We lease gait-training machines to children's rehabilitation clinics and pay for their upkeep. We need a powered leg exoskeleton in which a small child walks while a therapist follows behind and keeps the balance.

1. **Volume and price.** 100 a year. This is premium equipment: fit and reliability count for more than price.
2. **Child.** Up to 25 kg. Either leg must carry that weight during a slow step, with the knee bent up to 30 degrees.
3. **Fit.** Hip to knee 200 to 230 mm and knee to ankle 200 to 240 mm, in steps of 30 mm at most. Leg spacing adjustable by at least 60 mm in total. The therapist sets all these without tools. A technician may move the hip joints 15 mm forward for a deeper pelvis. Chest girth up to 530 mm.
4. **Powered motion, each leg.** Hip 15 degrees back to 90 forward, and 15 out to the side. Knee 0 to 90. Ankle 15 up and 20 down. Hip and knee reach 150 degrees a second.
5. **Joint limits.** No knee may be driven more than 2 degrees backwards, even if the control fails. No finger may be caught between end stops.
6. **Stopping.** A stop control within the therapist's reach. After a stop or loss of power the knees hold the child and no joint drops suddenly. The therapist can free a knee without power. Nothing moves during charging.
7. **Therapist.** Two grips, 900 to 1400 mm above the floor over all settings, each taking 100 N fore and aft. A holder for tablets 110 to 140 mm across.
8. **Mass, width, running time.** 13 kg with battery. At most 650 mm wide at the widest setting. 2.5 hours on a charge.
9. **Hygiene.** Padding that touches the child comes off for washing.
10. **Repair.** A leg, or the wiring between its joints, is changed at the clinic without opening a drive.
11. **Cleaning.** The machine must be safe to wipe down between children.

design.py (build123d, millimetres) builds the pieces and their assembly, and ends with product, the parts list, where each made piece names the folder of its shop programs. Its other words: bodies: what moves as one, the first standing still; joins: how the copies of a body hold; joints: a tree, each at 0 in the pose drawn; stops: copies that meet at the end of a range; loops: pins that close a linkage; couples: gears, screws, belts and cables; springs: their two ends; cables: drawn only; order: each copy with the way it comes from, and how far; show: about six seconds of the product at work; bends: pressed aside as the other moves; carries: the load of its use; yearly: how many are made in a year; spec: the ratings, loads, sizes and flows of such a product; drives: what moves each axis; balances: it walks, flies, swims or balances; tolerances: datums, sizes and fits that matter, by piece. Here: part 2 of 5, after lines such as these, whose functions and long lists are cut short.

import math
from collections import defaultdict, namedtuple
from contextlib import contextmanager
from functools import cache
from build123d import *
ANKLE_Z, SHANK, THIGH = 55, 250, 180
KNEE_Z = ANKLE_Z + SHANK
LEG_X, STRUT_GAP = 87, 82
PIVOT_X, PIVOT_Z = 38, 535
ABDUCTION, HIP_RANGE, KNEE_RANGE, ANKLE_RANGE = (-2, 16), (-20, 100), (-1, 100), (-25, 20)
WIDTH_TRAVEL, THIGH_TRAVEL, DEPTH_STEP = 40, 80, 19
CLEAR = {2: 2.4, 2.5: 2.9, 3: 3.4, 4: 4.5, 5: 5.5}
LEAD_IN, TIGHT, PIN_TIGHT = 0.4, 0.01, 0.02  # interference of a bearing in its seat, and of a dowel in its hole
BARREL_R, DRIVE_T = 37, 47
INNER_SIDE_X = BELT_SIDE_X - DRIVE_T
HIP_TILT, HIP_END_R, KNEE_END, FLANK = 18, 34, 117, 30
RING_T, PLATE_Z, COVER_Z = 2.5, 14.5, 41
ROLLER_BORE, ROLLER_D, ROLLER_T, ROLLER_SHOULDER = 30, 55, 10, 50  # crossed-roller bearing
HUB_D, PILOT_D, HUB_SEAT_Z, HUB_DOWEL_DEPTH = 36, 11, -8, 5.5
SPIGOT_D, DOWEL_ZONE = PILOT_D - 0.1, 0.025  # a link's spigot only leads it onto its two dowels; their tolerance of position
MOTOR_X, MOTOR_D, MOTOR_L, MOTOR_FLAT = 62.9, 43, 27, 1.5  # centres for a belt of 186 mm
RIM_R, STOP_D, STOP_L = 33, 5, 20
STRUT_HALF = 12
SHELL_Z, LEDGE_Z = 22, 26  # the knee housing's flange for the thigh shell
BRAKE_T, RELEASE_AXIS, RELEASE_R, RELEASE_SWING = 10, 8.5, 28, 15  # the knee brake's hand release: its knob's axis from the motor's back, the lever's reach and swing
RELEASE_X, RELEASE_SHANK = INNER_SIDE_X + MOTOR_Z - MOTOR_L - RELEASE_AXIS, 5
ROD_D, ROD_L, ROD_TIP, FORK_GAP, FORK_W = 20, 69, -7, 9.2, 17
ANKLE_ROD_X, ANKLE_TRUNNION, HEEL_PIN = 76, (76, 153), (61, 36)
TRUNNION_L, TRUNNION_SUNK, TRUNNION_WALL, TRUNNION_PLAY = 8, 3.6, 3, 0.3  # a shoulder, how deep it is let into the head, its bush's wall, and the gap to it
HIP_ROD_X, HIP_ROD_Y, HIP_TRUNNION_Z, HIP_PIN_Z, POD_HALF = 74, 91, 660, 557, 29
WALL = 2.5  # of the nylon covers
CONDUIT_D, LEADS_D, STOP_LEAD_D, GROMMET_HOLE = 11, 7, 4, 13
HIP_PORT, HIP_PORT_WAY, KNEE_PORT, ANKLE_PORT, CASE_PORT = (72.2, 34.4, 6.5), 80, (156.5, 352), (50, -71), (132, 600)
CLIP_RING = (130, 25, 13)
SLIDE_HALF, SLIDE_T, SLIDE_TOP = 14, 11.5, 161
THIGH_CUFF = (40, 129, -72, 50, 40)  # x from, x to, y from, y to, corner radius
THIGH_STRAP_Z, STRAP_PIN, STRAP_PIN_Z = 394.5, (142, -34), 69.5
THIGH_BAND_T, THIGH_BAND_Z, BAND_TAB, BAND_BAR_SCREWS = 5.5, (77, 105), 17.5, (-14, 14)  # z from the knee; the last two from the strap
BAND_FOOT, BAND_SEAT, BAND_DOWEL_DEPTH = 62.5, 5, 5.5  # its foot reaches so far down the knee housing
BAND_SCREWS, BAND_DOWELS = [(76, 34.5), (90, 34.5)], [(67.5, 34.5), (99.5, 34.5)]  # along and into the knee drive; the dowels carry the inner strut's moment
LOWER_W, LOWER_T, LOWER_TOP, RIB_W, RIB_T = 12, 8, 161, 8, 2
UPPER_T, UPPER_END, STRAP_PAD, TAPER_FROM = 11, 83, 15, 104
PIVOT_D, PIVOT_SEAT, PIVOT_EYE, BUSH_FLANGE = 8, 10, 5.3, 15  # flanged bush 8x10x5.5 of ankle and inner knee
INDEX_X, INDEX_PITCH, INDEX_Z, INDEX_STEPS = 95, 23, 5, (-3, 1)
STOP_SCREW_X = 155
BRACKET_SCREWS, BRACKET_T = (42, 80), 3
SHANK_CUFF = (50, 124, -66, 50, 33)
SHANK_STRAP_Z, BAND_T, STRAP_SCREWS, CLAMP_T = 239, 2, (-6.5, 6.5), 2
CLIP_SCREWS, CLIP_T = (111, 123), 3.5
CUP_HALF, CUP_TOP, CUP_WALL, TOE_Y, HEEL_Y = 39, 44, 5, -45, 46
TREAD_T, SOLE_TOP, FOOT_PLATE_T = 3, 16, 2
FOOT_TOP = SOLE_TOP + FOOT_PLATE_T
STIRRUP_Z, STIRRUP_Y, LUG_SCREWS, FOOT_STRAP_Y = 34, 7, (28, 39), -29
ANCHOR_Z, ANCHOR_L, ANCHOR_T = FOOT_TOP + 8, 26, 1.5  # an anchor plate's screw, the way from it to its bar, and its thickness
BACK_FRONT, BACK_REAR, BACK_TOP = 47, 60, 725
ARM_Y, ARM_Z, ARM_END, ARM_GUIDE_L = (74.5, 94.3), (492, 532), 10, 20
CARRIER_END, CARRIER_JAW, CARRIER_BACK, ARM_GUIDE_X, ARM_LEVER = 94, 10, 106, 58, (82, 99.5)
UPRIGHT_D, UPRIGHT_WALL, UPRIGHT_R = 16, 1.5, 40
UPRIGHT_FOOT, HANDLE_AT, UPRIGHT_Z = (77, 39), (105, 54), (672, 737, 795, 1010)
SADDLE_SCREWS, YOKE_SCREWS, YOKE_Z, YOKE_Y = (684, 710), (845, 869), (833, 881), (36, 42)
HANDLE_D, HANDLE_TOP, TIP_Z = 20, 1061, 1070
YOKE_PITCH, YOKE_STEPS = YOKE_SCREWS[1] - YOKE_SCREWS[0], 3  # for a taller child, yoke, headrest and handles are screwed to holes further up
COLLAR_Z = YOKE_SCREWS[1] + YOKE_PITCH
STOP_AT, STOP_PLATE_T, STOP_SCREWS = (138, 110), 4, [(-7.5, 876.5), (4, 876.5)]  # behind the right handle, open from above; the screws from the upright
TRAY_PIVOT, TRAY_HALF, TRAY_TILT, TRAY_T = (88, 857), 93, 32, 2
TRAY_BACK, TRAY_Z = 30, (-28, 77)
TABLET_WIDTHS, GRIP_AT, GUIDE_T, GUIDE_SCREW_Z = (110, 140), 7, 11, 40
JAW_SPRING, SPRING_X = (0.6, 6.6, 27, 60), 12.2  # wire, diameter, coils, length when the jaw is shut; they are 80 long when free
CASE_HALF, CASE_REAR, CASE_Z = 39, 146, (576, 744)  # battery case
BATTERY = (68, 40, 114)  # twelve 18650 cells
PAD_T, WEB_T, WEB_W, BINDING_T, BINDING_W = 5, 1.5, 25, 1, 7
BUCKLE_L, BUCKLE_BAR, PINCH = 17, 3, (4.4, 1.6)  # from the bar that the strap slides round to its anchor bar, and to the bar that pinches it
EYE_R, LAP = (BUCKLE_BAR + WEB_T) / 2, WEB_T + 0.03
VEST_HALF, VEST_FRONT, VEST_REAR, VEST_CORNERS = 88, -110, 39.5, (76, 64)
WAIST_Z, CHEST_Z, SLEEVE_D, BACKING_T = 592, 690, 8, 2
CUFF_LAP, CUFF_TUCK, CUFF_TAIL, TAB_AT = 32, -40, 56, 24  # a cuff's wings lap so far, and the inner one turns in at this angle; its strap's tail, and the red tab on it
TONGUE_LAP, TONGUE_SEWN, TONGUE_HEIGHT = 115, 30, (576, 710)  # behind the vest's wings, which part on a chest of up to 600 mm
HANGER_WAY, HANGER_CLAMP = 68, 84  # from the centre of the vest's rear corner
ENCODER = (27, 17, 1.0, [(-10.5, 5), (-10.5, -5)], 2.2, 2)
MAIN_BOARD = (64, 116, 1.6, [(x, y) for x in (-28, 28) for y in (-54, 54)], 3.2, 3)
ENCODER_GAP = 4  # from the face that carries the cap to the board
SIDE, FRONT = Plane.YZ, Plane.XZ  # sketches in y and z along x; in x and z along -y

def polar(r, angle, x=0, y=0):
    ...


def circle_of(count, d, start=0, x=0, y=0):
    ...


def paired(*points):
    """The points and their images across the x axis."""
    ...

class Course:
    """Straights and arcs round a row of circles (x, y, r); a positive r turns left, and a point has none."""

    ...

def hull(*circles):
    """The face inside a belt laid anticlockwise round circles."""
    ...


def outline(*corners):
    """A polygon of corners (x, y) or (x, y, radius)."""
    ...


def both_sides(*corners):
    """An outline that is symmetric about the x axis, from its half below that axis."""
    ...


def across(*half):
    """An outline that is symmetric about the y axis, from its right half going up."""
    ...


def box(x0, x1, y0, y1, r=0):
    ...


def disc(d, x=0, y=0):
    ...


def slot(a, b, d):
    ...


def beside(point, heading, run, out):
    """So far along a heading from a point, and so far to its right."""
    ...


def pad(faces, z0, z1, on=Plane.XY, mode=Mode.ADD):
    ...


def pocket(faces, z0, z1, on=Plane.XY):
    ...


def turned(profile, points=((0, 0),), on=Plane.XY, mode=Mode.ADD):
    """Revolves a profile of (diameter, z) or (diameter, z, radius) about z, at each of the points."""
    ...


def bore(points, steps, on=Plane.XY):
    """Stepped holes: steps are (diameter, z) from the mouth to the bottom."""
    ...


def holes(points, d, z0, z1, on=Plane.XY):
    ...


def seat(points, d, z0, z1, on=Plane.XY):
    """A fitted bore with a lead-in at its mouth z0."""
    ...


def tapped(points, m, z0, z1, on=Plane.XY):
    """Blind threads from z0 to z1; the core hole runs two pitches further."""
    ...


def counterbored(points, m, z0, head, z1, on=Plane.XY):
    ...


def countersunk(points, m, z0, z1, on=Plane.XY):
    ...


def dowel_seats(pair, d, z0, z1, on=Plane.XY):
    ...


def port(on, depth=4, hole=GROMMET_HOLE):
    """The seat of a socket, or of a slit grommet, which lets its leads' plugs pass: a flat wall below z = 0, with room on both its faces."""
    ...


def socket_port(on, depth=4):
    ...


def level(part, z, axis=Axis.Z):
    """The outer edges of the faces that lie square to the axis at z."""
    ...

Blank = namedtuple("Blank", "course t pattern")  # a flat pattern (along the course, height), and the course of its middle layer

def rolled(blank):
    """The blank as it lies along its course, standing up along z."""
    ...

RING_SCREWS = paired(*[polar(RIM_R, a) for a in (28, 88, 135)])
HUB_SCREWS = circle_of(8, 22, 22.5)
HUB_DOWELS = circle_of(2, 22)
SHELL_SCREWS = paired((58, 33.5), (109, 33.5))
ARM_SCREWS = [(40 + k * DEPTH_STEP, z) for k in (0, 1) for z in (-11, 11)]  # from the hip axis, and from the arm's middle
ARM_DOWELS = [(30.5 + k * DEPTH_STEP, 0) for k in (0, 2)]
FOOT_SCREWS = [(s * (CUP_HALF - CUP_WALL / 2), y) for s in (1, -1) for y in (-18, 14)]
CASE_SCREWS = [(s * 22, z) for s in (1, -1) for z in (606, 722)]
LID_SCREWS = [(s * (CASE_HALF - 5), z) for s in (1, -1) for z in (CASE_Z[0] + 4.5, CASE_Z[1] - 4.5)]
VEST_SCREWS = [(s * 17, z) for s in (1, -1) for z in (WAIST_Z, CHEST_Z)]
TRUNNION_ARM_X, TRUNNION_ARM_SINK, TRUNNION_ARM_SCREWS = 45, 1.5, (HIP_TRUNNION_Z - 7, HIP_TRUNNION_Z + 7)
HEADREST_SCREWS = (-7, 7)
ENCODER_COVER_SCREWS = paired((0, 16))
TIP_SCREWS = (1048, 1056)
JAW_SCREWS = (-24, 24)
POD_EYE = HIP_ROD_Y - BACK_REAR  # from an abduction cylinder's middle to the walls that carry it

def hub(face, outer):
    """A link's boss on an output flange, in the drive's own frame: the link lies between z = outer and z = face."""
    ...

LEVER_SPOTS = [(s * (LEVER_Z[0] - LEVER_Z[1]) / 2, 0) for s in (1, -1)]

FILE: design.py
def make_clamp_strip():
    with BuildPart() as strip:
        pad(slot(*LEVER_SPOTS, 18), 0, 3)
        holes(LEVER_SPOTS, CLEAR[5], 0, 3)
    return strip.part


def make_nut_bar():
    with BuildPart() as bar:
        pad(box(-20.5, 25, -5.4, 5.4, 4), 0, 6)
        pad(box(18.5, 24.5, -2.8, 2.8, 2), 6, SLIDE_T - 0.6)  # a heel that bears on the thigh bar when the slide is far out
        holes(LEVER_SPOTS, 5, 0, 6)
    return bar.part


def cuff_corners(cuff, out):
    """The four corner circles of a cuff, anticlockwise from the outer front one, for a layer whose middle lies so far outside it."""
    x0, x1, y0, y1, r = cuff
    return [(x1 - r, y0 + r, r + out), (x1 - r, y1 - r, r + out), (x0 + r, y1 - r, r + out), (x0 + r, y0 + r, r + out)]


def make_thigh_shell():
    """Closes the knee drive, and holds the thigh strap's pin; z from the knee."""
    x1, face, strap = THIGH_CUFF[1], INNER_SIDE_X + SHELL_Z, THIGH_STRAP_Z - KNEE_Z
    (x, y), half = STRAP_PIN, WEB_W / 2 + 0.5
    with BuildPart() as shell:
        pad(outline((x1, -BARREL_R + 6, 5), (x1 + 6, -BARREL_R, 5), (face, -BARREL_R), (face, BARREL_R), (x1, BARREL_R, 5)), FLANK + 0.3, KNEE_END)
        fillet([e for e in level(shell, KNEE_END) if e.center().X < face - 1], 4.5)  # its top is rounded off
        pad(box(x1 + 2, 156, -24, 24, 4), KNEE_END - 4, KNEE_END + 9)  # a hood in which the leads turn into the board's plugs
        fillet(level(shell, KNEE_END + 9), 2)
        pocket(hull(*cuff_corners(THIGH_CUFF, BINDING_T + 0.2)), 0, 74)  # room for the cuff's binding
        pocket(box(-30, 30, 39, KNEE_END - WALL, 4), x1 + 3, face, SIDE)
        pocket(box(x1 + 4, 154, -22, 22, 2), KNEE_END - WALL, KNEE_END + 7)
        pad(box(x1 + 2, x + 6, -31, -28.7), strap - half - 2, strap + half + 2)
        pocket(box(x1, x + 4, -BARREL_R - 1, y + 3.3), strap - half, strap + half)
        holes([STRAP_PIN], 3.2, STRAP_PIN_Z, KNEE_END)
        pocket(disc(2 * BARREL_R + 1), INNER_SIDE_X - 2.5, face, SIDE)
        holes([(y, x) for x, y in SHELL_SCREWS], 4, face, face - 7, SIDE)
        socket_port(Plane((KNEE_PORT[0], BARREL_R, KNEE_PORT[1] - KNEE_Z), z_dir=(0, 1, 0)), 6)
        edge = lambda heading, run, out: beside((0, MOTOR_X), heading, run, out * (RELEASE_SHANK / 2 + 0.02))
        swept = outline(edge(0, RELEASE_R, -1), edge(-RELEASE_SWING, RELEASE_R, 1), edge(-RELEASE_SWING, 42, 1), edge(0, 42, -1))
        pocket(swept, RELEASE_X - RELEASE_SHANK / 2 - 0.3, RELEASE_X + RELEASE_SHANK / 2 + 0.3, SIDE)  # for the brake's release knob
    return shell.part


def on_band(points):
    return [(INNER_SIDE_X + x, z) for z, x in points]


def make_thigh_band():
    """From the knee housing's back round the thigh to the inner bar, thickest at its root; z from the knee."""
    x0, root, heel, strap = THIGH_CUFF[0], INNER_SIDE_X + COVER_Z, INNER_SIDE_X + SHELL_Z, THIGH_STRAP_Z - KNEE_Z
    outside, inside = cuff_corners(THIGH_CUFF, THIGH_BAND_T)[1:3], [clockwise(c) for c in cuff_corners(THIGH_CUFF, 0)[2:0:-1]]
    plan = hull((root, BARREL_R), (root - 2, BARREL_R + 6, 2), *outside, (x0 - THIGH_BAND_T, -10), (x0, -10), *inside, (heel, BARREL_R))
    with BuildPart() as band:
        pad(plan, *THIGH_BAND_Z)
        pad(plan & box(heel + LEDGE_Z - SHELL_Z, root, BARREL_R, BARREL_R + 12), BAND_FOOT, THIGH_BAND_Z[0])
        pad(box(x0 - THIGH_BAND_T, x0, -10, 10), strap - BAND_TAB, strap + BAND_TAB)
        counterbored(on_band(BAND_SCREWS), 5, -BARREL_R - 12, -BARREL_R - BAND_SEAT, -BARREL_R, FRONT)
        dowel_seats(on_band(BAND_DOWELS), 5, -BARREL_R, -BARREL_R - BAND_DOWEL_DEPTH, FRONT)
        holes([(0, strap + z) for z in BAND_BAR_SCREWS], 3, x0 - THIGH_BAND_T, x0, SIDE)
    return band.part


def make_inner_thigh_bar():
    """In the inner strut's frame, about the knee."""
    z0, strap = UPPER_T + 0.5, THIGH_STRAP_Z - KNEE_Z
    with BuildPart() as bar:
        pad(hull((0, 0, 16), (26, -19, -10), (strap + 11, 0, 9), (26, 19, -10)), z0, z0 + 6)
        holes([(0, 0)], 6, z0, z0 + 6)
        holes([(0, 0)], 9, z0 + 6, z0 + 3.5)
        holes([(strap + z, 0) for z in STRAP_SCREWS], 4, z0, z0 + 6)
        countersunk([(strap + z, 0) for z in BAND_BAR_SCREWS], 3, z0 + 6, z0)
    return bar.part


# ======================================================================== Shank
SHANK_STRAP_SPOTS = [(SHANK_STRAP_Z - ANKLE_Z + z, 0) for z in STRAP_SCREWS]
SLOT_TOP = LOWER_TOP - INDEX_STEPS[0] * INDEX_PITCH + 1


def upper_strut(head_r):
    strap = SHANK_STRAP_Z - ANKLE_Z
    neck = SHANK - math.sqrt((head_r + 8) ** 2 - (STRUT_HALF + 8) ** 2) - 0.5
    pad(hull((UPPER_END, -STRUT_HALF), (neck, -STRUT_HALF - 8, -8), (SHANK, 0, head_r), (neck, STRUT_HALF + 8, -8), (UPPER_END, STRUT_HALF)), 0.2, UPPER_T)
    pad(box(strap - 18, strap + 18, -8, 8, 3), UPPER_T, STRAP_PAD)
    pocket(slot((UPPER_END - 10, 0), (SLOT_TOP - RIB_W / 2, 0), RIB_W + 0.2), 0, RIB_T)
    pocket(box(UPPER_END - 10, SLOT_TOP, -LOWER_W / 2 - 0.05, LOWER_W / 2 + 0.05, 5), RIB_T - 0.1, LOWER_T + 0.05)  # T-slot
    pocket(slot(*[(STOP_SCREW_X - k * INDEX_PITCH, 0) for k in INDEX_STEPS], 3.2), LOWER_T, LOWER_T + 1.5)  # stop groove
    holes(SHANK_STRAP_SPOTS, 4, LOWER_T, STRAP_PAD)
    for s in (1, -1):
        holes([(INDEX_X, INDEX_Z)], 6, s * 3, s * STRUT_HALF, FRONT)


KNEE_REACH, KNEE_DOWELS = INNER_SIDE_X - LEG_X - STRUT_GAP / 2, [(SHANK + x, y) for x, y in HUB_DOWELS]


def make_outer_strut():
    reach = KNEE_REACH
    with BuildPart() as strut:
        upper_strut(HUB_D / 2)
        pad(disc(HUB_D, SHANK), UPPER_T, reach + RING_T)
        pad(disc(SPIGOT_D, SHANK), reach + RING_T, reach + RING_T + 1.5)
        counterbored([(SHANK + x, y) for x, y in HUB_SCREWS], 3, 0, reach + HUB_SEAT_Z, reach + RING_T)
        dowel_seats(KNEE_DOWELS, 3, reach + RING_T, reach + RING_T - HUB_DOWEL_DEPTH)
        holes([(x, 0) for x in CLIP_SCREWS], 3, LOWER_T, UPPER_T)
    return strut.part


def make_inner_strut():
    with BuildPart() as strut:
        upper_strut(16)
        pocket(box(SHANK - 17, SHANK + 20, -20, 20), 0, UPPER_T - 6)
        holes([(SHANK, 0)], BUSH_FLANGE + 0.4, UPPER_T, UPPER_T - 6 + PIVOT_EYE)
        seat([(SHANK, 0)], PIVOT_SEAT, UPPER_T - 6 + PIVOT_EYE, 0)
        strap = SHANK_STRAP_Z - ANKLE_Z
        pad(outline((TAPER_FROM, UPPER_T), (strap - 15, UPPER_T), (strap - 15, STRAP_PAD), (strap - 20, STRAP_PAD)), -8, 8, FRONT)  # it thickens toward the strap
        holes([(strap + 23, 0)], 4.5, LOWER_T, UPPER_T)  # the slide is greased here
    return strut.part


def make_lower_strut():
    """Of steel that is bought hardened and tempered, so that no quench bows it after it has been cut."""
    lap = 11
    with BuildPart() as strut:
        pad(both_sides((-6, -LOWER_W / 2, 6), (LOWER_TOP, -LOWER_W / 2, 5.5)), RIB_T, LOWER_T)
        pad(both_sides((lap, -RIB_W / 2), (LOWER_TOP, -RIB_W / 2, RIB_W / 2)), 0, RIB_T)
        pocket(box(-10, lap, -10, 10), 0, 4.5)
        holes([(0, 0)], 6, 4.5, LOWER_T)
        holes([(INDEX_X + k * INDEX_PITCH, INDEX_Z) for k in range(INDEX_STEPS[0], INDEX_STEPS[1] + 1)], 4.1, -LOWER_W / 2, LOWER_W / 2, FRONT)
        holes([(x, 0) for x in BRACKET_SCREWS], 4, 0, LOWER_T)
        holes([(STOP_SCREW_X, 0)], 3, 0, LOWER_T)
        ticks = [UPPER_END + k * INDEX_PITCH / 2 for k in range(2 * INDEX_STEPS[0], 2 * INDEX_STEPS[1] + 1)]
        pocket([slot((x, s * 3.5), (x, s * 7), 1.1) for x in ticks for s in (1, -1)], LOWER_T - 0.2, LOWER_T)
    return strut.part


def make_pivot_pin():
    """From the eye's inner face. Its screw draws its shoulder tight on the link, and leaves the bush 0.3 of end play."""
    journal, shoulder = PIVOT_D - 0.03, PIVOT_EYE + 1.2
    with BuildPart() as pin:
        turned([(4, -1.6), (12, -1.6), (12, -0.1), (journal, -0.1), (journal, shoulder), (5.99, shoulder), (5.99, 9.5), (5.4, 9.8), (4, 9.8)])
    return pin.part


def make_strap_clamp():
    """Pinches a strap across its whole width."""
    with BuildPart() as clamp:
        pad(box(-WEB_W / 2, WEB_W / 2, -6, 6, 3), 0, CLAMP_T)
        holes([(x, 0) for x in STRAP_SCREWS], CLEAR[4], 0, CLAMP_T)
    return clamp.part


def make_lock_knob():
    with BuildPart() as knob:
        pad(box(-12, 12, -9, 9, 6), 3, 13)
        fillet(level(knob, 13), 2.5)
        turned([(0, 0), (13, 0), (16, 3), (0, 3)])
        bore([(0, 0)], [(10, 13), (10, 10), (CLEAR[4], 10), (CLEAR[4], 4), (6.2, 4), (6.2, 0)])
    return knob.part


def make_pod_bracket():
    """In y and z from the ankle."""
    y, z = ANKLE_TRUNNION[0], ANKLE_TRUNNION[1] - ANKLE_Z
    with BuildPart() as bracket:
        pad(hull((-3, 39, 3), (33, 39, 3), (y, z, 10), (34, 96, -10), (-3, 83, 3)), -BRACKET_T / 2, BRACKET_T / 2)
        holes([(0, x) for x in BRACKET_SCREWS], 4.1, -BRACKET_T, BRACKET_T)  # reamed: the screws carry the rod's force in shear
        holes([(y, z)], 9, -BRACKET_T, BRACKET_T)
    return bracket.part


def make_conduit_clip():
    """On the outer strut, in its frame; the back is -y."""
    x, back, z = CLIP_RING
    with BuildPart() as clip:
        pad(box(CLIP_SCREWS[0] - 5, x + 10, -5, 5, 3), UPPER_T, UPPER_T + CLIP_T)
        pad(hull((0, UPPER_T + 1.5, 1.5), (-back, z, 8)), x - 3, x + 3, SIDE)
        pocket(box(-STRUT_HALF - 0.3, 10, 0, UPPER_T), x - 3, x + 3, SIDE)
        holes([(-back, z)], CONDUIT_D + 0.6, x - 3, x + 3, SIDE)
        pocket(box(-back - 9, -back, z - 4.5, z + 4.5), x - 3, x + 3, SIDE)  # the conduit is pushed in from behind
        holes([(x, 0) for x in CLIP_SCREWS], CLEAR[3], UPPER_T, UPPER_T + CLIP_T)
    return clip.part


def strap_pattern(course, *spots, d=CLEAR[4], w=WEB_W):
    """A plain strip, with screw holes (along, height); a negative distance counts from its far end."""
    return Face(box(0, course.length, -w / 2, w / 2).outer_wire(), [disc(d, s % course.length, z).outer_wire() for s, z in spots])


BAND_HALF = STRUT_GAP / 2 + STRAP_PAD


def calf_band_blank():
    half, r, rear = BAND_HALF + BAND_T / 2, 30, SHANK_CUFF[3] + BAND_T / 2
    course = Course((half, -8), (half - r, rear - r, r), (r - half, rear - r, r), (-half, -8))
    return Blank(course, BAND_T, strap_pattern(course, *[(s, z) for s in (8, -8) for z in STRAP_SCREWS], w=24))


def make_calf_band():
    return rolled(calf_band_blank())


# ======================================================================== Foot, about the leg's centre line on the floor
def make_stirrup(grind=0):
    """In the strut's frame. grind: what is left in its seat until it has been hardened."""
    ear, face = STIRRUP_Z - ANKLE_Z, PIVOT_EYE - 2
    with BuildPart() as stirrup:
        pad(hull((0, 0, 9.5), (-11, 14, -4), (ear, STIRRUP_Y, 5.5), (ear - 7.4, 0, -3.5), (ear, -STIRRUP_Y, 5.5), (-11, -14, -4)), -2, face)
        seat([(0, 0)], PIVOT_SEAT - grind, face, -2)
        holes(paired((ear, STIRRUP_Y)), CLEAR[4], -2, face)
    return stirrup.part


def foot_outline(half, toe, heel, r):
    return outline((-half, toe, 4), (half, toe, 4), (half, heel, r), (-half, heel, r))


LUG_X = ANKLE_ROD_X - LEG_X


def make_heel_cup():
    with BuildPart() as cup:
        half, r = CUP_HALF - CUP_WALL / 2, 20
        rear = HEEL_Y - CUP_WALL / 2
        pad(Course((half, TOE_Y + 1), (half - r, rear - r, r), (r - half, rear - r, r), (-half, TOE_Y + 1)).strip(CUP_WALL), FOOT_TOP, CUP_TOP)
        pocket(outline((TOE_Y, FOOT_TOP + 8), (TOE_Y + 1, FOOT_TOP + 8), (TOE_Y + 1, CUP_TOP, 15), (TOE_Y + 20, CUP_TOP), (TOE_Y + 20, CUP_TOP + 1), (TOE_Y, CUP_TOP + 1)), -CUP_HALF, CUP_HALF, SIDE)
        holes([(s * STIRRUP_Y, STIRRUP_Z) for s in (1, -1)] + [(FOOT_STRAP_Y, ANCHOR_Z)], 4, -CUP_HALF, CUP_HALF, SIDE)
        holes([(s * LUG_X, z) for z in LUG_SCREWS for s in (1, -1)], CLEAR[4], -HEEL_Y, CUP_WALL - HEEL_Y, FRONT)
        tapped(FOOT_SCREWS, 3, FOOT_TOP, FOOT_TOP + 7)
        pocket(box(-2.2, 2.2, HEEL_Y - 9, HEEL_Y + 4), FOOT_TOP, FOOT_TOP + 3)  # for the sole sensors' lead
    return cup.part


def make_heel_lug():
    """In y and z."""
    half = FORK_GAP / 2 - 0.1
    with BuildPart() as lug:
        pad(hull((HEEL_Y, LUG_SCREWS[0] - 5), (HEEL_Y + 7, LUG_SCREWS[0] - 2, 3), (*HEEL_PIN, 7), (HEEL_Y, CUP_TOP)), -half, half)
        holes([HEEL_PIN], 8, -half, half)
        tapped([(z, 0) for z in LUG_SCREWS], 4, HEEL_Y, HEEL_Y + 6.5, SIDE)
    return lug.part


def make_foot_plate():
    with BuildPart() as plate:
        pad(foot_outline(CUP_HALF + 4, TOE_Y - 1, HEEL_Y, 26), 0, FOOT_PLATE_T)
        holes(FOOT_SCREWS, CLEAR[3], 0, FOOT_PLATE_T)
    return plate.part


def sole_outline():
    heel = HEEL_Y + 6  # behind the empty robot's centre of gravity
    return outline((-48, -27, 3), (48, -27, 3), (48, 18, 4), (22, heel, 18), (-22, heel, 18), (-48, 18, 4))


def make_sole():
    with BuildPart() as sole:
        pad(sole_outline(), TREAD_T, SOLE_TOP)
        pad(box(-CUP_HALF - 2, CUP_HALF + 2, TOE_Y + 4, -20, 4), SOLE_TOP - 6, SOLE_TOP)
        pocket([box(s * 2, s * 29, y0, y1, 4) for s in (1, -1) for y0, y1 in ((-22, 2), (6, 35))], TREAD_T + 3, SOLE_TOP)
        counterbored(FOOT_SCREWS, 3, TREAD_T, SOLE_TOP - 4, SOLE_TOP)
    return sole.part


def make_tread():
    with BuildPart() as tread:
        pad(sole_outline(), 0, TREAD_T)
    return tread.part


def make_insole():
    with BuildPart() as insole:
        pad(foot_outline(CUP_HALF - CUP_WALL - 0.5, TOE_Y + 2, HEEL_Y - CUP_WALL - 0.5, 18), 0, 4)
        pocket([box(s * 19, s * 31, -17, 9, 2) for s in (1, -1)], 0, 2)  # for hook-and-loop, clear of the sole sensors and their leads
    return insole.part


# ======================================================================== Back frame
ABDUCTION_Y = BACK_REAR + RING_T


def hanger_screws():
    return [beside(vest_corners(0)[1][:2], HANGER_WAY, HANGER_CLAMP, out) for out in STRAP_SCREWS]


def make_back_plate():
    """In x and z, along -y."""
    rear, front, edge = -BACK_REAR, -BACK_FRONT, PIVOT_X + BARREL_R
    with BuildPart() as plate:
        pad(across((edge, PIVOT_Z - BARREL_R, BARREL_R - 1), (edge, 570, 25), (46, 585, 10), (46, 628, 10), (90, 646, 8), (92, 690, 6), (86, BACK_TOP, 5), (36, BACK_TOP, 6), (26, 734, 6)), rear, front)
        pocket([box(-11, 11, 566, 640, 6), box(-11, 11, 664, 726, 6)], rear, front)
        for s in (1, -1):
            pivot = [(s * PIVOT_X, PIVOT_Z)]
            pocket([box(s * 27, s * 66, 680, 714, 6), box(s * 15, s * 40, 613, 644, 6), box(s * 15, s * 35, 649, 675, 6), box(s * 24, s * 40, 573, 600, 6)], front - 9, front)
            holes(pivot, ROLLER_SHOULDER, rear, rear + ROLLER_T + 1)
            holes(pivot, HUB_D + 2, rear, front)
            seat(pivot, ROLLER_D, rear, rear + ROLLER_T)
            tapped([(s * (PIVOT_X + x), PIVOT_Z + z) for x, z in RING_SCREWS], 3, rear, rear + 6.5)
            holes([(s * (PIVOT_X + RIM_R), PIVOT_Z)], STOP_D - PIN_TIGHT, rear, front)
            bore([(s * HIP_ROD_X, HIP_TRUNNION_Z)], [(19, front), (19, rear + TRUNNION_WALL), (9, rear + TRUNNION_WALL), (9, rear)])
            holes([(s * UPRIGHT_FOOT[0], z) for z in SADDLE_SCREWS], 5, rear, front)
            pocket(box(s * (TRUNNION_ARM_X - 5.06), s * (TRUNNION_ARM_X + 5.06), HIP_TRUNNION_Z - 16, HIP_TRUNNION_Z + 16, 3.5), rear, rear + TRUNNION_ARM_SINK)  # keys the trunnion arm
            counterbored([(s * TRUNNION_ARM_X, z) for z in TRUNNION_ARM_SCREWS], 5, front, rear + 7, rear)
            tapped([(s * x, y) for x, y in hanger_screws()], 4, BACK_TOP, BACK_TOP - 8, Plane((0, 0, 0), (1, 0, 0), (0, 1, 0)))
        holes([(x, PIVOT_Z + z) for x, z in ENCODER_COVER_SCREWS], 3, rear, front)
        holes(CASE_SCREWS + VEST_SCREWS, 4, rear, front)
    return plate.part


COVER_T = BACK_FRONT - VEST_REAR


def make_encoder_cover():  # over both abduction bearings
    with BuildPart() as cover:
        pad(slot((-PIVOT_X, 0), (PIVOT_X, 0), 44), 0, COVER_T)
        pocket([box(-PIVOT_X - 15, PIVOT_X + 15, -9.5, 9.5, 3.5)], 0, ENCODER_GAP + ENCODER[2])
        pocket([slot((s * 10, 0), (s * 10, 26), 5) for s in (1, -1)], 0, ENCODER_GAP + ENCODER[2])
        holes([(s * (PIVOT_X - x), y) for x, y in ENCODER[3] for s in (1, -1)], 2, 0, COVER_T)
        countersunk(ENCODER_COVER_SCREWS, 3, COVER_T, 0)
    return cover.part


HIP_PIN = (HIP_ROD_X - PIVOT_X, HIP_PIN_Z - PIVOT_Z)
ARM_GUIDE = (ARM_GUIDE_X - PIVOT_X, sum(ARM_Z) / 2 - PIVOT_Z)


def make_hip_carrier():
    """In the abduction bearing's frame: x outward, y up, the back toward -z."""
    back, floor, rod = ABDUCTION_Y - CARRIER_BACK, ABDUCTION_Y - ARM_Y[0], ABDUCTION_Y - HIP_ROD_Y
    end, low, high, lug = CARRIER_END - PIVOT_X, ARM_Z[0] - PIVOT_Z, ARM_Z[1] - PIVOT_Z, FORK_GAP / 2 - 0.1
    top, lever = high + CARRIER_JAW, [(ARM_LEVER[0] - PIVOT_X, ABDUCTION_Y - ARM_LEVER[1])]
    with BuildPart() as carrier:
        pad(hull((-12, low - CARRIER_JAW + 6, 6), (end - 4, low - CARRIER_JAW + 4, 4), (end - 4, top - 4, 4), (21.7, top + 7, -7), (0, 0, HUB_D / 2)), floor, -RING_T)
        pad([outline((-18, low - CARRIER_JAW, 6), (end, low - CARRIER_JAW, 4), (end, low - 0.04), (-18, low - 0.04)),
             outline((22, high + 0.04), (end, high + 0.04), (end, top, 4), (22, top))], back, floor)
        pad(hull((HIP_PIN[0] - 14, top), (HIP_PIN[0], top - 2), (HIP_PIN[0] + 14, top), (HIP_PIN[0] + 13, top + 5.5, -5.5), (*HIP_PIN, 7), (HIP_PIN[0] - 13, top + 5.5, -5.5)), rod - lug, rod + lug)
        hub(-RING_T, floor)
        holes([HIP_PIN], 8, rod - lug, rod + lug)
        holes([ARM_GUIDE], 5, floor, -RING_T)
        holes([(end - 8, ARM_GUIDE[1])], 6.5, floor, -RING_T)  # sight hole over the arm
        with BuildSketch(Plane.XY.offset(-RING_T)):  # the stop pin's track
            SlotArc(Edge.make_circle(RIM_R, start_angle=-ABDUCTION[1], end_angle=-ABDUCTION[0]), STOP_D + 0.2)
        extrude(amount=-4.5, mode=Mode.SUBTRACT)
        holes(lever, CLEAR[5], -low + CARRIER_JAW, -low, FRONT)
        holes(lever, 5, -high, -top, FRONT)
    return carrier.part


ARM_FOOT = 9


def make_hip_arm():
    """From the hip's belt cover: x inward, y up, z back from the hip axis."""
    length, half, guide = INNER_SIDE_X - ARM_END, (ARM_Z[1] - ARM_Z[0]) / 2, INNER_SIDE_X - ARM_GUIDE_X
    with BuildPart() as arm:
        pad(outline((0, 23), (3, 23), (ARM_FOOT, 31, 10), (ARM_FOOT, ARM_Y[0], 10), (length, ARM_Y[0]), (length, ARM_Y[1], 2), (0, ARM_Y[1], 5)), -half, half, FRONT)
        pocket([box(ARM_FOOT + 11, guide - 9, 4 - half, half - 4, 6), *[box(guide - 5, length - 4, s * 6.4, s * (half - 4), 4.5) for s in (1, -1)]], ARM_Y[0], ARM_Y[1] - 4)
        pocket(slot((guide, 0), (guide + WIDTH_TRAVEL, 0), 6.1), *ARM_Y)
        holes([(z, y) for y, z in ARM_SCREWS], CLEAR[5], 0, ARM_FOOT, SIDE)
        holes([(z, y) for y, z in ARM_DOWELS], 5 - PIN_TIGHT, 0, 5, SIDE)  # the dowels carry the hip's torque
    return arm.part


def make_trunnion_arm():
    """From the back plate: x outward, z back."""
    ear, rod = 2 * POD_EYE, HIP_ROD_X - TRUNNION_ARM_X
    with BuildPart() as arm:
        pad(outline((-5, -TRUNNION_ARM_SINK), (5, -TRUNNION_ARM_SINK), (5, ear, 4.5), (rod + 11, ear), (rod + 11, ear + TRUNNION_WALL),
                    (rod - 11, ear + TRUNNION_WALL, 6.5), (rod - 16, ear + 5), (-5, ear + 5, 6)), -12, 12, FRONT)
        holes([(rod, 0)], 9, ear, ear + TRUNNION_WALL)
        tapped([(0, z - HIP_TRUNNION_Z) for z in TRUNNION_ARM_SCREWS], 5, -TRUNNION_ARM_SINK, 10.5)
    return arm.part


def upright_course():
    """In the plane of its bends: sideways, and up."""
    side = math.dist(UPRIGHT_FOOT, HANDLE_AT)
    foot, low, high, top = UPRIGHT_Z
    short = UPRIGHT_R * math.tan(math.atan2(side, high - low) / 2)
    return Course((0, foot), (UPRIGHT_R, low - short, -UPRIGHT_R), (side - UPRIGHT_R, high + short, UPRIGHT_R), (side, top))


UPRIGHT_WAY = Vector(HANDLE_AT[0] - UPRIGHT_FOOT[0], HANDLE_AT[1] - UPRIGHT_FOOT[1]).normalized()
UPRIGHT_HOLES = [(*UPRIGHT_FOOT, z, CLEAR[5]) for z in SADDLE_SCREWS] + [(*HANDLE_AT, z, CLEAR[4]) for z in range(YOKE_SCREWS[0], COLLAR_Z + YOKE_STEPS * YOKE_PITCH + 1, YOKE_PITCH)]


def make_upright():
    bends = Plane((*UPRIGHT_FOOT, 0), UPRIGHT_WAY, UPRIGHT_WAY.cross(Vector(0, 0, 1)))
    with BuildPart() as upright:
        with BuildSketch(Plane((*UPRIGHT_FOOT, UPRIGHT_Z[0]))):
            Circle(UPRIGHT_D / 2)
            Circle(UPRIGHT_D / 2 - UPRIGHT_WALL, mode=Mode.SUBTRACT)
        sweep(path=bends.location * Wire(upright_course().edges()))
        for x, y, z, d in UPRIGHT_HOLES:
            holes([(x, z)], d, -y - UPRIGHT_D, -y + UPRIGHT_D, FRONT)
    return upright.part


SADDLE_SPOTS, SADDLE_T = [(s * (SADDLE_SCREWS[1] - SADDLE_SCREWS[0]) / 2, 0) for s in (1, -1)], 20


def make_saddle():
    """On the back plate: x up, z forward."""
    with BuildPart() as saddle:
        pad(box(-25, 25, -11.5, 11.5, 5), 2, SADDLE_T)
        pocket(box(-30, 30, -UPRIGHT_D / 2 - 0.1, UPRIGHT_D / 2 + 0.1), 2, UPRIGHT_D)
        pocket([box(-6, 6, -7, 7, 3.5)], SADDLE_T - 2, SADDLE_T)
        holes(SADDLE_SPOTS, CLEAR[5], 2, SADDLE_T)
    return saddle.part


YOKE_MID, YOKE_HALF = sum(YOKE_Z) / 2, (YOKE_Z[1] - YOKE_Z[0]) / 2
YOKE_SIDE, YOKE_BACK, YOKE_EAR, YOKE_BOSS = 14, 18, 11, (17, 1.5)


def make_yoke_clamp():
    """About the upright: x outward, z back."""
    front, inner, knob = YOKE_Y[1] - HANDLE_AT[1], TRAY_HALF - HANDLE_AT[0], TRAY_PIVOT[0] - HANDLE_AT[1]
    screws = [(0, z - YOKE_MID) for z in YOKE_SCREWS]
    with BuildPart() as clamp:
        pad(outline((inner, front), (YOKE_SIDE - 3, front), (YOKE_SIDE, front + 5, 3), (YOKE_SIDE, YOKE_BACK, 6), (inner, YOKE_BACK)), -YOKE_HALF, YOKE_HALF, FRONT)
        pocket(box(-30, 30, -30, 30) - disc(YOKE_BOSS[0]), YOKE_SIDE - YOKE_BOSS[1], YOKE_SIDE, SIDE)  # a round boss is left for the side screw
        pad(outline((inner, 17), (inner + YOKE_EAR + 8, 17), (inner + YOKE_EAR + 8, 18), (inner + YOKE_EAR, 18, 6.5), (inner + YOKE_EAR, knob + 11, 3), (inner, knob + 11)), -9.5, 9.5, FRONT)
        holes([(0, 0)], UPRIGHT_D + 0.1, -YOKE_HALF, YOKE_HALF, FRONT)
        holes(screws, CLEAR[4], front, 0)
        holes(screws, 4, 0, YOKE_BACK)
        bore([(0, 0)], [(10, YOKE_SIDE), (10, YOKE_SIDE - 1), (5, YOKE_SIDE - 1), (5, 0)], SIDE)
        holes([(0, knob)], CLEAR[5], inner, inner + YOKE_EAR, SIDE)
        tapped([(x, z - YOKE_MID) for x, z in STOP_SCREWS], 4, YOKE_BACK, YOKE_BACK - 6.5)  # for the stop button's bracket
    return clamp.part


def make_stop_bracket():
    """About the upright, on the clamp's top: x inward, y back."""
    x, y, low = HANDLE_AT[0] - STOP_AT[0], STOP_AT[1] - HANDLE_AT[1], -9
    with BuildPart() as bracket:
        pad(hull((11.5, YOKE_BACK), (11.5, YOKE_BACK + 5), (-8.5, YOKE_BACK + 8.2, -3.2), (x, y, 14), (-17, YOKE_BACK + 3, 3)), low, 0)
        pocket(box(x - 20, x + 20, y - 15, y + 20), low, -STOP_PLATE_T)
        holes([(x, y)], 16.3, low, 0)
        holes([(-side, z - YOKE_Z[1]) for side, z in STOP_SCREWS], CLEAR[4], -YOKE_BACK, -YOKE_BACK - 5, FRONT)
    return bracket.part


def make_yoke_plate():
    t = YOKE_Y[1] - YOKE_Y[0]
    with BuildPart() as yoke:
        end, ear, low = HANDLE_AT[0] + 11, HANDLE_AT[0] - 12, -YOKE_HALF - 10
        pad(across((ear - 12, -YOKE_HALF, 6), (ear - 5, low, 4), (ear + 5, low, 4), (ear + 8, -YOKE_HALF, 5.5), (end, -YOKE_HALF, 5), (end, YOKE_HALF, 5)), 0, t)
        chamfer(level(yoke, t), 0.8)
        holes([(s * ear, low + 5.5) for s in (1, -1)], 4.5, 0, t)  # an eye under each clamp
        pocket([box(s * 16, s * 88, -18, 18, 6) for s in (1, -1)], 0, t - 2)
        countersunk([(s * HANDLE_AT[0], z - YOKE_MID) for s in (1, -1) for z in YOKE_SCREWS], 4, t, 0)
        holes([(x, 0) for x in HEADREST_SCREWS], 4, 0, t)
    return yoke.part

def make_handle():
    with BuildPart() as handle:
        with BuildSketch(Plane.XY.offset(YOKE_Z[1])):
            Circle(HANDLE_D / 2)
            Circle(UPRIGHT_D / 2 + 0.1, mode=Mode.SUBTRACT)
        extrude(amount=HANDLE_TOP - YOKE_Z[1])
        holes([(0, COLLAR_Z)], CLEAR[4], -HANDLE_D, HANDLE_D, FRONT)
        holes([(0, z) for z in TIP_SCREWS], 1.7, -HANDLE_D, HANDLE_D, SIDE)
    return handle.part


COLLAR_R, COLLAR_LUG = 16, -21


def make_collar():
    """About the handle: x outward, z back."""
    with BuildPart() as collar:
        pad(outline((-26, -8, 2), (-15, -8, 3.5), (-8, -COLLAR_R, 6), (COLLAR_R, -COLLAR_R, 11), (COLLAR_R, COLLAR_R, 11), (-8, COLLAR_R, 6), (-15, 8, 3.5), (-26, 8, 2)), -7, 7, FRONT)
        holes([(0, 0)], HANDLE_D, -7, 7, FRONT)
        pocket(box(-30, 0, -1.6, 1.6), -7, 7, FRONT)
        for x, reach in ((0, COLLAR_R), (COLLAR_LUG, 8)):
            holes([(x, 0)], CLEAR[4], -reach, 0)
            holes([(x, 0)], 4, 0, reach)
    return collar.part


TIP_NOSE, TIP_TAIL = -28, 17


def make_handle_tip():
    """About the handle's axis at the height of its head, x back."""
    top, d = HANDLE_TOP - TIP_Z, 25
    with BuildPart() as tip:
        turned([(0, TIP_NOSE), (10.5, TIP_NOSE), (d + 1, TIP_NOSE + 3, 9), (d + 1, TIP_TAIL, 6), (0, TIP_TAIL)], on=SIDE)
        turned([(0, -26), (d, -26, 1), (d, -2), (0, -2)])
        bore([(0, 0)], [(HANDLE_D + 0.3, -26), (HANDLE_D + 0.3, top), (14, top), (14, 0)])
        bore([(0, 0)], [(8.15, TIP_NOSE), (8.15, TIP_NOSE + 8), (15, TIP_NOSE + 12), (15, TIP_TAIL - 3)], SIDE)
        for s in (1, -1):
            bore([(0, z - TIP_Z) for z in TIP_SCREWS], [(4.8, s * d), (4.8, s * 11.8), (2.5, s * 11.8), (2.5, s * 9)], FRONT)
    return tip.part


def mirrored_pattern(course, *half):
    """A pattern that is symmetric about the middle of its course: corners (from the middle, height, radius) going up its far end."""
    return Pos(course.length / 2, 0) * across(*half)


def pierced(face, d, *spots):
    return Face(face.outer_wire(), [disc(d, *p).outer_wire() for p in spots])


def headrest_course(inward):
    r, flare, centre = 34 - inward, 62, YOKE_Y[0] - 34
    tip = polar(35, -flare, *polar(r, 90 - flare, 14, centre))
    return Course(tip, (14, centre, r), (-14, centre, r), (-tip[0], tip[1]))


def headrest_bow_blank():
    course = headrest_course(1.5)
    end = course.length / 2
    pattern = mirrored_pattern(course, (28, -20, 30), (55, -27, 20), (end, -18, 14), (end, 27, 8), (55, 27, 20), (28, 20, 30))
    openings = [disc(CLEAR[4], end + x) for x in HEADREST_SCREWS] + [box(x - 1.5, x + 1.5, -4, 18, 1) for x in (5, 2 * end - 5)]
    return Blank(course, 3, Face(pattern.outer_wire(), [face.outer_wire() for face in openings]))


def make_headrest_bow():
    return rolled(headrest_bow_blank())


def headrest_pad_blank(inward=8, t=10):
    course = headrest_course(inward)
    end = course.length / 2 - 8
    return Blank(course, t, mirrored_pattern(course, (end, -33, 22), (end, 22, 20)))


def headrest_pad_binding_blank():
    """The tape's two ends meet at one tip."""
    course, t, pattern = headrest_pad_blank(13 + BINDING_T / 2, BINDING_T)
    return Blank(course, t, (bound(pattern) - box(course.length - 3 * BINDING_W, course.length, -6, -5)).face())


def make_headrest_pad_binding():
    return rolled(headrest_pad_binding_blank())


def make_headrest_pad():
    return rolled(headrest_pad_blank())


def tablet_tray_blank():
    """About its pivot: y toward the tablet, z up its slope."""
    half, r, back = TRAY_HALF - TRAY_T / 2, 8, TRAY_BACK + TRAY_T / 2
    course = Course((half, -11), (half - r, back - r, r), (r - half, back - r, r), (-half, -11))
    mid, panel = course.length / 2, half - r - 2
    pattern = mirrored_pattern(course, (panel, TRAY_Z[0], 5), (panel, -13, 1.5), (mid, -13, 10), (mid, 13, 10), (panel, 13, 1.5), (panel, TRAY_Z[1], 5))
    screws = [disc(CLEAR[3], mid + x, z).outer_wire() for x in JAW_SCREWS for z in (TRAY_Z[0] + 7, GUIDE_SCREW_Z)]
    return Blank(course, TRAY_T, Face(pattern.outer_wire(), screws + [disc(6.4, s, 0).outer_wire() for s in (11, course.length - 11)]))


def make_tablet_tray():
    return rolled(tablet_tray_blank())


def jaw_body(foot):
    """On the tray's face, y outward."""
    pad(outline((-14, foot), (14, foot, 2), (14, 22, 2), (4, 22, 1), (4, 19, 1), (10, 19), (10, 8), (-14, 8, 2)), -37, 37, SIDE)
    pocket([slot((-8, 5), (8, 5), 4), box(-32, -18, 2, 8, 2), box(18, 32, 2, 8, 2)], 0, 8)


def make_tablet_jaw():
    with BuildPart() as jaw:
        jaw_body(0)
        holes([(x, -7) for x in JAW_SCREWS], 2.3, 0, 8)
    return jaw.part


# The sliding jaw and its guide, in that jaw's frame when it is shut
SLIDER_Z, JAW_TRAVEL = TRAY_Z[0] + TABLET_WIDTHS[0] - 2 * GRIP_AT, TABLET_WIDTHS[1] - TABLET_WIDTHS[0]
GUIDE_TOP, GUIDE_LOW, TONGUE_Z = TRAY_Z[1] - SLIDER_Z, TRAY_Z[0] - SLIDER_Z, (-TRAY_T - 8.3, -TRAY_T - 0.3)
SPRING_TOP = GUIDE_TOP - 6
SPRING_FOOT = SPRING_TOP - JAW_SPRING[3]


def make_sliding_jaw():
    """It reaches over the tray's edge; two springs press on its tongue's foot."""
    with BuildPart() as jaw:
        jaw_body(0.3)
        pad(box(-20, 20, GUIDE_TOP, 14), TONGUE_Z[0], 3)
        pad([box(-8, 8, SPRING_FOOT, GUIDE_TOP), box(-20, 20, SPRING_FOOT - 6, SPRING_FOOT)], *TONGUE_Z)
    return jaw.part


def make_jaw_guide():
    back, floor = -TRAY_T - GUIDE_T, TONGUE_Z[0] - 0.3
    with BuildPart() as guide:
        pad(box(-28, 28, GUIDE_LOW, GUIDE_TOP, 2), back, -TRAY_T)
        pocket(box(-11, 11, GUIDE_LOW + 4, GUIDE_LOW + 25, 2), back, -TRAY_T - 2)
        pocket([box(-20.3, 20.3, SPRING_FOOT - 7, SPRING_FOOT + JAW_TRAVEL), box(-16.3, 16.3, SPRING_FOOT, SPRING_TOP), box(-8.3, 8.3, SPRING_FOOT, GUIDE_TOP)], floor, -TRAY_T)
        counterbored([(x, GUIDE_LOW + 7) for x in JAW_SCREWS], 3, back, -TRAY_T - 3, -TRAY_T)
        holes([(x, GUIDE_SCREW_Z - SLIDER_Z) for x in JAW_SCREWS], 2.3, -TRAY_T, -TRAY_T - 8)
    return guide.part


def make_tablet_grip():
    with BuildPart() as grip:
        pad(box(-34, 34, -5, 5, 2), 0, 3)
    return grip.part


# The board lies on the case's front wall and the battery behind it, over a bay in which a hand reaches its plug. No lead goes to the lid.
BATTERY_AT, CASE_SLOTS = (CASE_REAR - BATTERY[1], 621), (585, 716)  # its front face and its underside
CASE_FRONT, MAIN_BOARD_AT, VENT_Z = BACK_REAR + 3, (69, 648), 598
PANEL_AT, POD_CABLE_PORT, STOP_PORT = (88, 727), (92, 706), (-8, 92)  # in y and z on the side walls, and in x and y on the top
MAIN_BOARD_SPOTS = [(x, MAIN_BOARD_AT[1] + z) for x, z in MAIN_BOARD[3]]


def make_battery_case():
    (z0, z1), inner, passage = CASE_Z, CASE_HALF - WALL, MAIN_BOARD[0] / 2 + 0.3
    (y, z), (panel_y, panel_z) = BATTERY_AT, PANEL_AT
    with BuildPart() as case:
        pad(box(-CASE_HALF, CASE_HALF, z0, z1, 6), -CASE_REAR, -BACK_REAR, FRONT)
        pocket(box(-inner, inner, z0 + WALL, z1 - WALL, 3.5), -CASE_REAR, -CASE_FRONT, FRONT)
        pad([box(s * passage, s * inner, z - 4, z + 16) for s in (1, -1)], -CASE_REAR, 4 - y, FRONT)  # the battery slides in on two rails, between which the board passes
        pad([box(x - 1, x + 1, z + BATTERY[2] - 12, z1 - WALL) for x in (-13, 0, 13)], -CASE_REAR + 10, 3 - y, FRONT)
        pad([disc(7, *p) for p in LID_SCREWS], -CASE_REAR, -CASE_REAR + 14, FRONT)
        pocket(box(-BATTERY[0] / 2 - 0.2, BATTERY[0] / 2 + 0.2, z, z + BATTERY[2] + 0.3), -CASE_REAR, -y, FRONT)
        holes(LID_SCREWS, 2.3, -CASE_REAR, -CASE_REAR + 12, FRONT)
        pad([disc(7, *p) for p in MAIN_BOARD_SPOTS], -MAIN_BOARD_AT[0], -CASE_FRONT, FRONT)
        holes(MAIN_BOARD_SPOTS, 2.3, -MAIN_BOARD_AT[0], -CASE_FRONT + 1, FRONT)
        holes(CASE_SCREWS, CLEAR[4], -BACK_REAR, -CASE_FRONT, FRONT)
        pocket([slot((-6, z), (6, z), 8) for z in CASE_SLOTS], -CASE_FRONT, -BACK_REAR, FRONT)
        for s in (1, -1):
            socket_port(Plane((s * CASE_HALF, *CASE_PORT), z_dir=(s, 0, 0)), 2)
            port(Plane((s * CASE_HALF, *POD_CABLE_PORT), z_dir=(s, 0, 0)), 2)
        port(Plane((*STOP_PORT, z1)), 2)
        around = lambda a, b, r=0: box(panel_y - a, panel_y + a, panel_z - b, panel_z + b, r)
        pad(around(13, 10, 2) - around(11, 8), -CASE_HALF - 7, -CASE_HALF, SIDE)  # a guard that stands higher than the power switch
        pocket(around(9.6, 6.4), -CASE_HALF, -inner, SIDE)
        holes([PANEL_AT], 8.2, inner, CASE_HALF, SIDE)
    return case.part


def make_case_lid():
    (z0, z1), (y, z) = CASE_Z, BATTERY_AT
    with BuildPart() as lid:
        pad(box(-CASE_HALF, CASE_HALF, z0, z1, 6), -CASE_REAR - WALL, -CASE_REAR, FRONT)
        for s in (1, -1):  # two shelves go under the battery, beside its leads
            pad(outline((CASE_REAR, z), (y + 10, z), (y + 6, z - 1), (y + 6, z - 2.5), (CASE_REAR, z - 6)), *sorted((s * 10, s * 20)), SIDE)
        holes(LID_SCREWS, CLEAR[3], -CASE_REAR - WALL, -CASE_REAR, FRONT)
        holes(circle_of(6, 8, y=VENT_Z), 2, -CASE_REAR - WALL, -CASE_REAR, FRONT)  # vents, with a membrane behind them
    return lid.part


# ======================================================================== Padding and webbing: cut flat, and rolled to the way they lie
# Pads and straps are of one thickness and curve one way only
def tangent(circle, heading, run):
    """The point that lies so far along the straight which touches the circle at that heading."""
    return polar(run, heading, *polar(circle[2], heading - 90, *circle[:2]))


def centred(corners):
    return [(x - (corners[0][0] + corners[-1][0]) / 2, y, r) for x, y, r in corners]


def wrap_course(corners, gap):
    """From the front's middle round the back, and to the front again."""
    front = corners[0][1] - corners[0][2]
    return Course((gap, front), *corners, (-gap, front))


def cuff_course(cuff, out):
    """The first wing is tucked under the last one, so that the cuff stays shut on a thicker leg."""
    corners, under = centred(cuff_corners(cuff, out)), PAD_T + BINDING_T + 0.2
    (x, y, r), inner = corners[0], (*corners[3][:2], corners[3][2] - under)
    tighter, lap = under / (1 + math.sin(math.radians(CUFF_TUCK))), math.degrees((CUFF_LAP - 2 * x - 3) / (cuff[4] - under))
    return Course(tangent(inner, -lap, -3), inner, (*polar(tighter, CUFF_TUCK, x, y), r - tighter), *corners, (x, y - r))


def bound(pattern):
    """The binding along a pattern's edge."""
    return Face(pattern.outer_wire(), [pattern.outer_wire().offset_2d(-BINDING_W)])


def thigh_cuff_blank(out=-PAD_T / 2, t=PAD_T):
    course = cuff_course(THIGH_CUFF, out)
    end = course.length / 2
    return Blank(course, t, mirrored_pattern(course, (end - 85, 327, 60), (end, 320, 54), (end, 449, 50), (end - 80, 444, 60), (end - 132, 431, 60)))


def shank_cuff_blank(out=-PAD_T / 2, t=PAD_T):
    course = cuff_course(SHANK_CUFF, out)
    end = course.length / 2
    return Blank(course, t, mirrored_pattern(course, (end - 110, 184, 60), (end - 70, 165, 40), (end, 172, 52), (end, 293, 42), (end - 78, 293, 25), (end - 120, 260, 25)))


def vest_corners(out):
    front, rear = VEST_CORNERS
    half = [(VEST_HALF - front, VEST_FRONT + front, front + out), (VEST_HALF - rear, VEST_REAR - rear, rear + out)]
    return half + [(-x, y, r) for x, y, r in reversed(half)]


def vest_blank(out=-PAD_T / 2, t=PAD_T):
    course = wrap_course(vest_corners(out), 1)
    end = course.length / 2
    pattern = mirrored_pattern(course, (70, 470, 45), (122, 520, 70), (end - 60, 542, 90), (end, 560, 14), (end, 746, 34), (end - 48, 746, 28), (end - 80, 716, 30), (110, 714, 60), (50, 728, 60))
    return Blank(course, t, pierced(pattern, SLEEVE_D + 0.4, *[(end + x, z) for x, z in VEST_SCREWS]))


def vest_tongue_blank():  # sewn behind the left wing
    left, *_, right = vest_corners(-1.5 * PAD_T)
    heading = lambda run: math.degrees((run - left[0] - 3) / left[2])
    course = Course(tangent(right, -heading(TONGUE_LAP), -3), right, left, tangent(left, heading(TONGUE_SEWN), 3))
    return Blank(course, PAD_T, box(0, course.length, *TONGUE_HEIGHT))


def binding_blank(pad_blank, joint):
    """The tape's two ends meet at the front, at a height where a strap covers them."""
    course, t, pattern = pad_blank(BINDING_T / 2, BINDING_T)
    return Blank(course, t, (bound(pattern) - box(course.length - 2 * BINDING_W, course.length + 1, joint - 1.5, joint + 1.5)).face())


def thigh_cuff_binding_blank():
    return binding_blank(thigh_cuff_blank, THIGH_STRAP_Z)


def shank_cuff_binding_blank():
    return binding_blank(shank_cuff_blank, SHANK_STRAP_Z)


def vest_binding_blank():
    return binding_blank(vest_blank, CHEST_Z)


def belt_blank(course):
    """A belt round the vest; the sleeves of two screws pass through its back."""
    start, length, *_ = max((leg for leg in course.legs if not leg[4]), key=lambda leg: min(leg[2][1], course.along(leg, leg[1])[1]))
    return Blank(course, WEB_T, strap_pattern(course, *[(start + length / 2 + x, 0) for x, z in VEST_SCREWS if z == WAIST_Z], d=SLEEVE_D + 0.4))


def vest_belt_blank():
    return belt_blank(wrap_course(vest_corners(WEB_T / 2), 10))


Buckle = namedtuple("Buckle", "bar heading anchor")  # the bar that the strap slides round, the way its tail leaves, and the circles of the sewn end


def clockwise(circle, more=0):
    return circle[0], circle[1], -circle[2] - more


def strap_eye(bar, heading, sense=1):
    """A strap's end that comes up round a bar and runs back along the heading; a sense of 1 turns left."""
    return [(*bar, sense * EYE_R), (*beside(bar, heading, PINCH[0], sense * PINCH[1]), -sense * (EYE_R + 0.05))]


def leaving(bar, sense, circle):
    """The heading of a strap that runs from a bar to a circle; a sense of 1 has the bar on its left."""
    return math.degrees(Course((*bar, sense * EYE_R), circle).legs[0][3])


def sewn_eye(bar, circle, lap):
    """A strap's beginning, which is sewn back on itself round a bar before it runs to the circle."""
    heading = leaving(bar, 1, circle)
    return [beside(bar, heading, lap, EYE_R - LAP), (*beside(bar, heading, 7, EYE_R - LAP - 4), -4), (*bar, EYE_R), circle]


def hemmed(end, heading, sense):
    """A tail's end, rolled back and sewn so that it can't slip out of its buckle."""
    r = 3
    return [(*beside(end, heading, 0, -sense * r), sense * r), beside(end, heading, -14, -sense * LAP)]


def the_other_way(circles):
    return [clockwise(c) if len(c) > 2 else c for c in reversed(circles)]


def buckle_on(circle, angle):
    """A buckle on a strap that goes round a circle; its anchor bar lies clockwise of that angle."""
    x, y, r = circle
    behind = angle - 2 * math.degrees(math.asin(BUCKLE_L / 2 / (r + EYE_R + 0.03)))
    lapped = clockwise(circle, LAP)
    anchor = [circle, *strap_eye(polar(r + EYE_R + 0.03, behind, x, y), behind - 90, -1), lapped, tangent(lapped, behind - 90 - math.degrees(15 / r), 3)]
    return Buckle(polar(r + EYE_R + 0.03, angle, x, y), (angle + behind) / 2 + 90, anchor)


def through_buckle(buckle, tail):
    return [*strap_eye(buckle.bar, buckle.heading), beside(buckle.bar, buckle.heading, tail, LAP - EYE_R)]


CHEST_LEFT, *_, CHEST_RIGHT = vest_corners(1.5 * WEB_T)
CHEST_BUCKLE = buckle_on(CHEST_RIGHT, -115)


def chest_strap_blank():
    """Its tail lies back along it, and lets out 100 mm."""
    left, *_, right = vest_corners(1.5 * WEB_T + LAP)
    tail = [*strap_eye(CHEST_BUCKLE.bar, CHEST_BUCKLE.heading), right, left, *hemmed(tangent(left, 28, 16), 28, -1)]
    course = Course(tangent(CHEST_LEFT, 32, 3), clockwise(CHEST_LEFT), clockwise(CHEST_RIGHT), *tail)
    return Blank(course, WEB_T, strap_pattern(course))


def chest_anchor_blank():
    course = Course(tangent(CHEST_RIGHT, -56, -3), *CHEST_BUCKLE.anchor)
    return Blank(course, WEB_T, strap_pattern(course))


LOCK_Y = VEST_FRONT - BINDING_T - WEB_T - BUCKLE_BAR / 2 - 0.2
WAIST_BAR, CROTCH_BAR = (30, LOCK_Y), (LOCK_Y, WAIST_Z - 36)  # of the waist buckle's ladder locks, in x and y, and in y and z
WAIST_HEADING = leaving(WAIST_BAR, -1, vest_corners(WEB_T / 2)[0])


def waist_belt_blank():
    """Both its ends are drawn through the waist buckle's ladder locks."""
    lapped, right, heading = vest_corners(WEB_T / 2 + LAP)[0], (-WAIST_BAR[0], LOCK_Y), 180 - WAIST_HEADING
    long_tail = [*strap_eye(WAIST_BAR, WAIST_HEADING), lapped, *hemmed(tangent(lapped, 76, 9), 76, -1)]
    short_tail = [*strap_eye(right, heading, -1), *hemmed(beside(right, heading, 42, EYE_R - LAP), heading, 1)]
    return belt_blank(Course(*the_other_way(long_tail), *vest_corners(WEB_T / 2), *short_tail))


def make_backing_plate():  # inside the vest
    with BuildPart() as plate:
        pad(box(-23.5, 23.5, WAIST_Z - 11, CHEST_Z + 11, 6), 0, BACKING_T)
        pocket(box(-13, 13, WAIST_Z + 12, CHEST_Z - 12, 6), 0, BACKING_T)
        holes(VEST_SCREWS, CLEAR[4], 0, BACKING_T)
    return plate.part


SLEEVE_L = BACK_FRONT - VEST_REAR + PAD_T


def make_vest_sleeve():  # the screws are tight on these, not on cloth
    return sleeve(4.2, SLEEVE_D, 0, SLEEVE_L)


def make_back_pad():
    with BuildPart() as cushion:
        pad(box(-26, 26, WAIST_Z - 12, CHEST_Z + 12, 8), 0, COVER_T - WEB_T)
        holes(VEST_SCREWS, SLEEVE_D + 0.4, 0, COVER_T - WEB_T)
    return cushion.part


def spine_pad_blank():  # the vest's screws lie sunk in it
    left, right = vest_corners(-PAD_T - BACKING_T - 3)[1:3]
    course = Course(tangent(left, 172, -3), left, right, tangent(right, 188, 3))
    return Blank(course, 6, pierced(box(0, course.length, WAIST_Z - 12, CHEST_Z + 12), 12.5, *[(course.length / 2 + x, z) for x, z in VEST_SCREWS]))


FLAP_Y, FLAP_LOW, FLAP_R = -88, 456, 48


def crotch_flap_blank(out=-PAD_T / 2, t=PAD_T):
    """In y and z: from the belly down between the legs, and up inside the vest's back."""
    rear = VEST_REAR - PAD_T
    course = Course((FLAP_Y - out, 542), (FLAP_Y + FLAP_R, FLAP_LOW + FLAP_R, FLAP_R + out), (rear - 25, FLAP_LOW + 25, 25 + out), (rear + out, 505))
    return Blank(course, t, both_sides((0, -37, 26), (75, -37, 40), (130, -22, 40), (course.length, -20, 9)))


def crotch_flap_binding_blank():
    course, t, _ = crotch_flap_blank(BINDING_T / 2, BINDING_T)
    return Blank(course, t, bound(both_sides((0, -37, 26), (75, -37, 40), (130, -22, 12))))


CROTCH_BEND = (FLAP_Y + FLAP_R, FLAP_LOW + FLAP_R, FLAP_R + WEB_T / 2)
CROTCH_HEADING, CROTCH_W = leaving(CROTCH_BAR, -1, CROTCH_BEND), 22


def crotch_strap_blank():
    tail = [*strap_eye(CROTCH_BAR, CROTCH_HEADING), *hemmed(beside(CROTCH_BAR, CROTCH_HEADING, 66, LAP - EYE_R), CROTCH_HEADING, -1)]
    course = Course(*the_other_way(tail), CROTCH_BEND, tangent(CROTCH_BEND, -25, 3))
    return Blank(course, WEB_T, strap_pattern(course, w=CROTCH_W))


def crotch_patch_blank():
    """Sewn over the strap's end."""
    bend = (*CROTCH_BEND[:2], CROTCH_BEND[2] + WEB_T)
    course = Course(tangent(bend, CROTCH_HEADING + 8, -3), bend, tangent(bend, -25, 5))
    return Blank(course, WEB_T, strap_pattern(course, w=30))
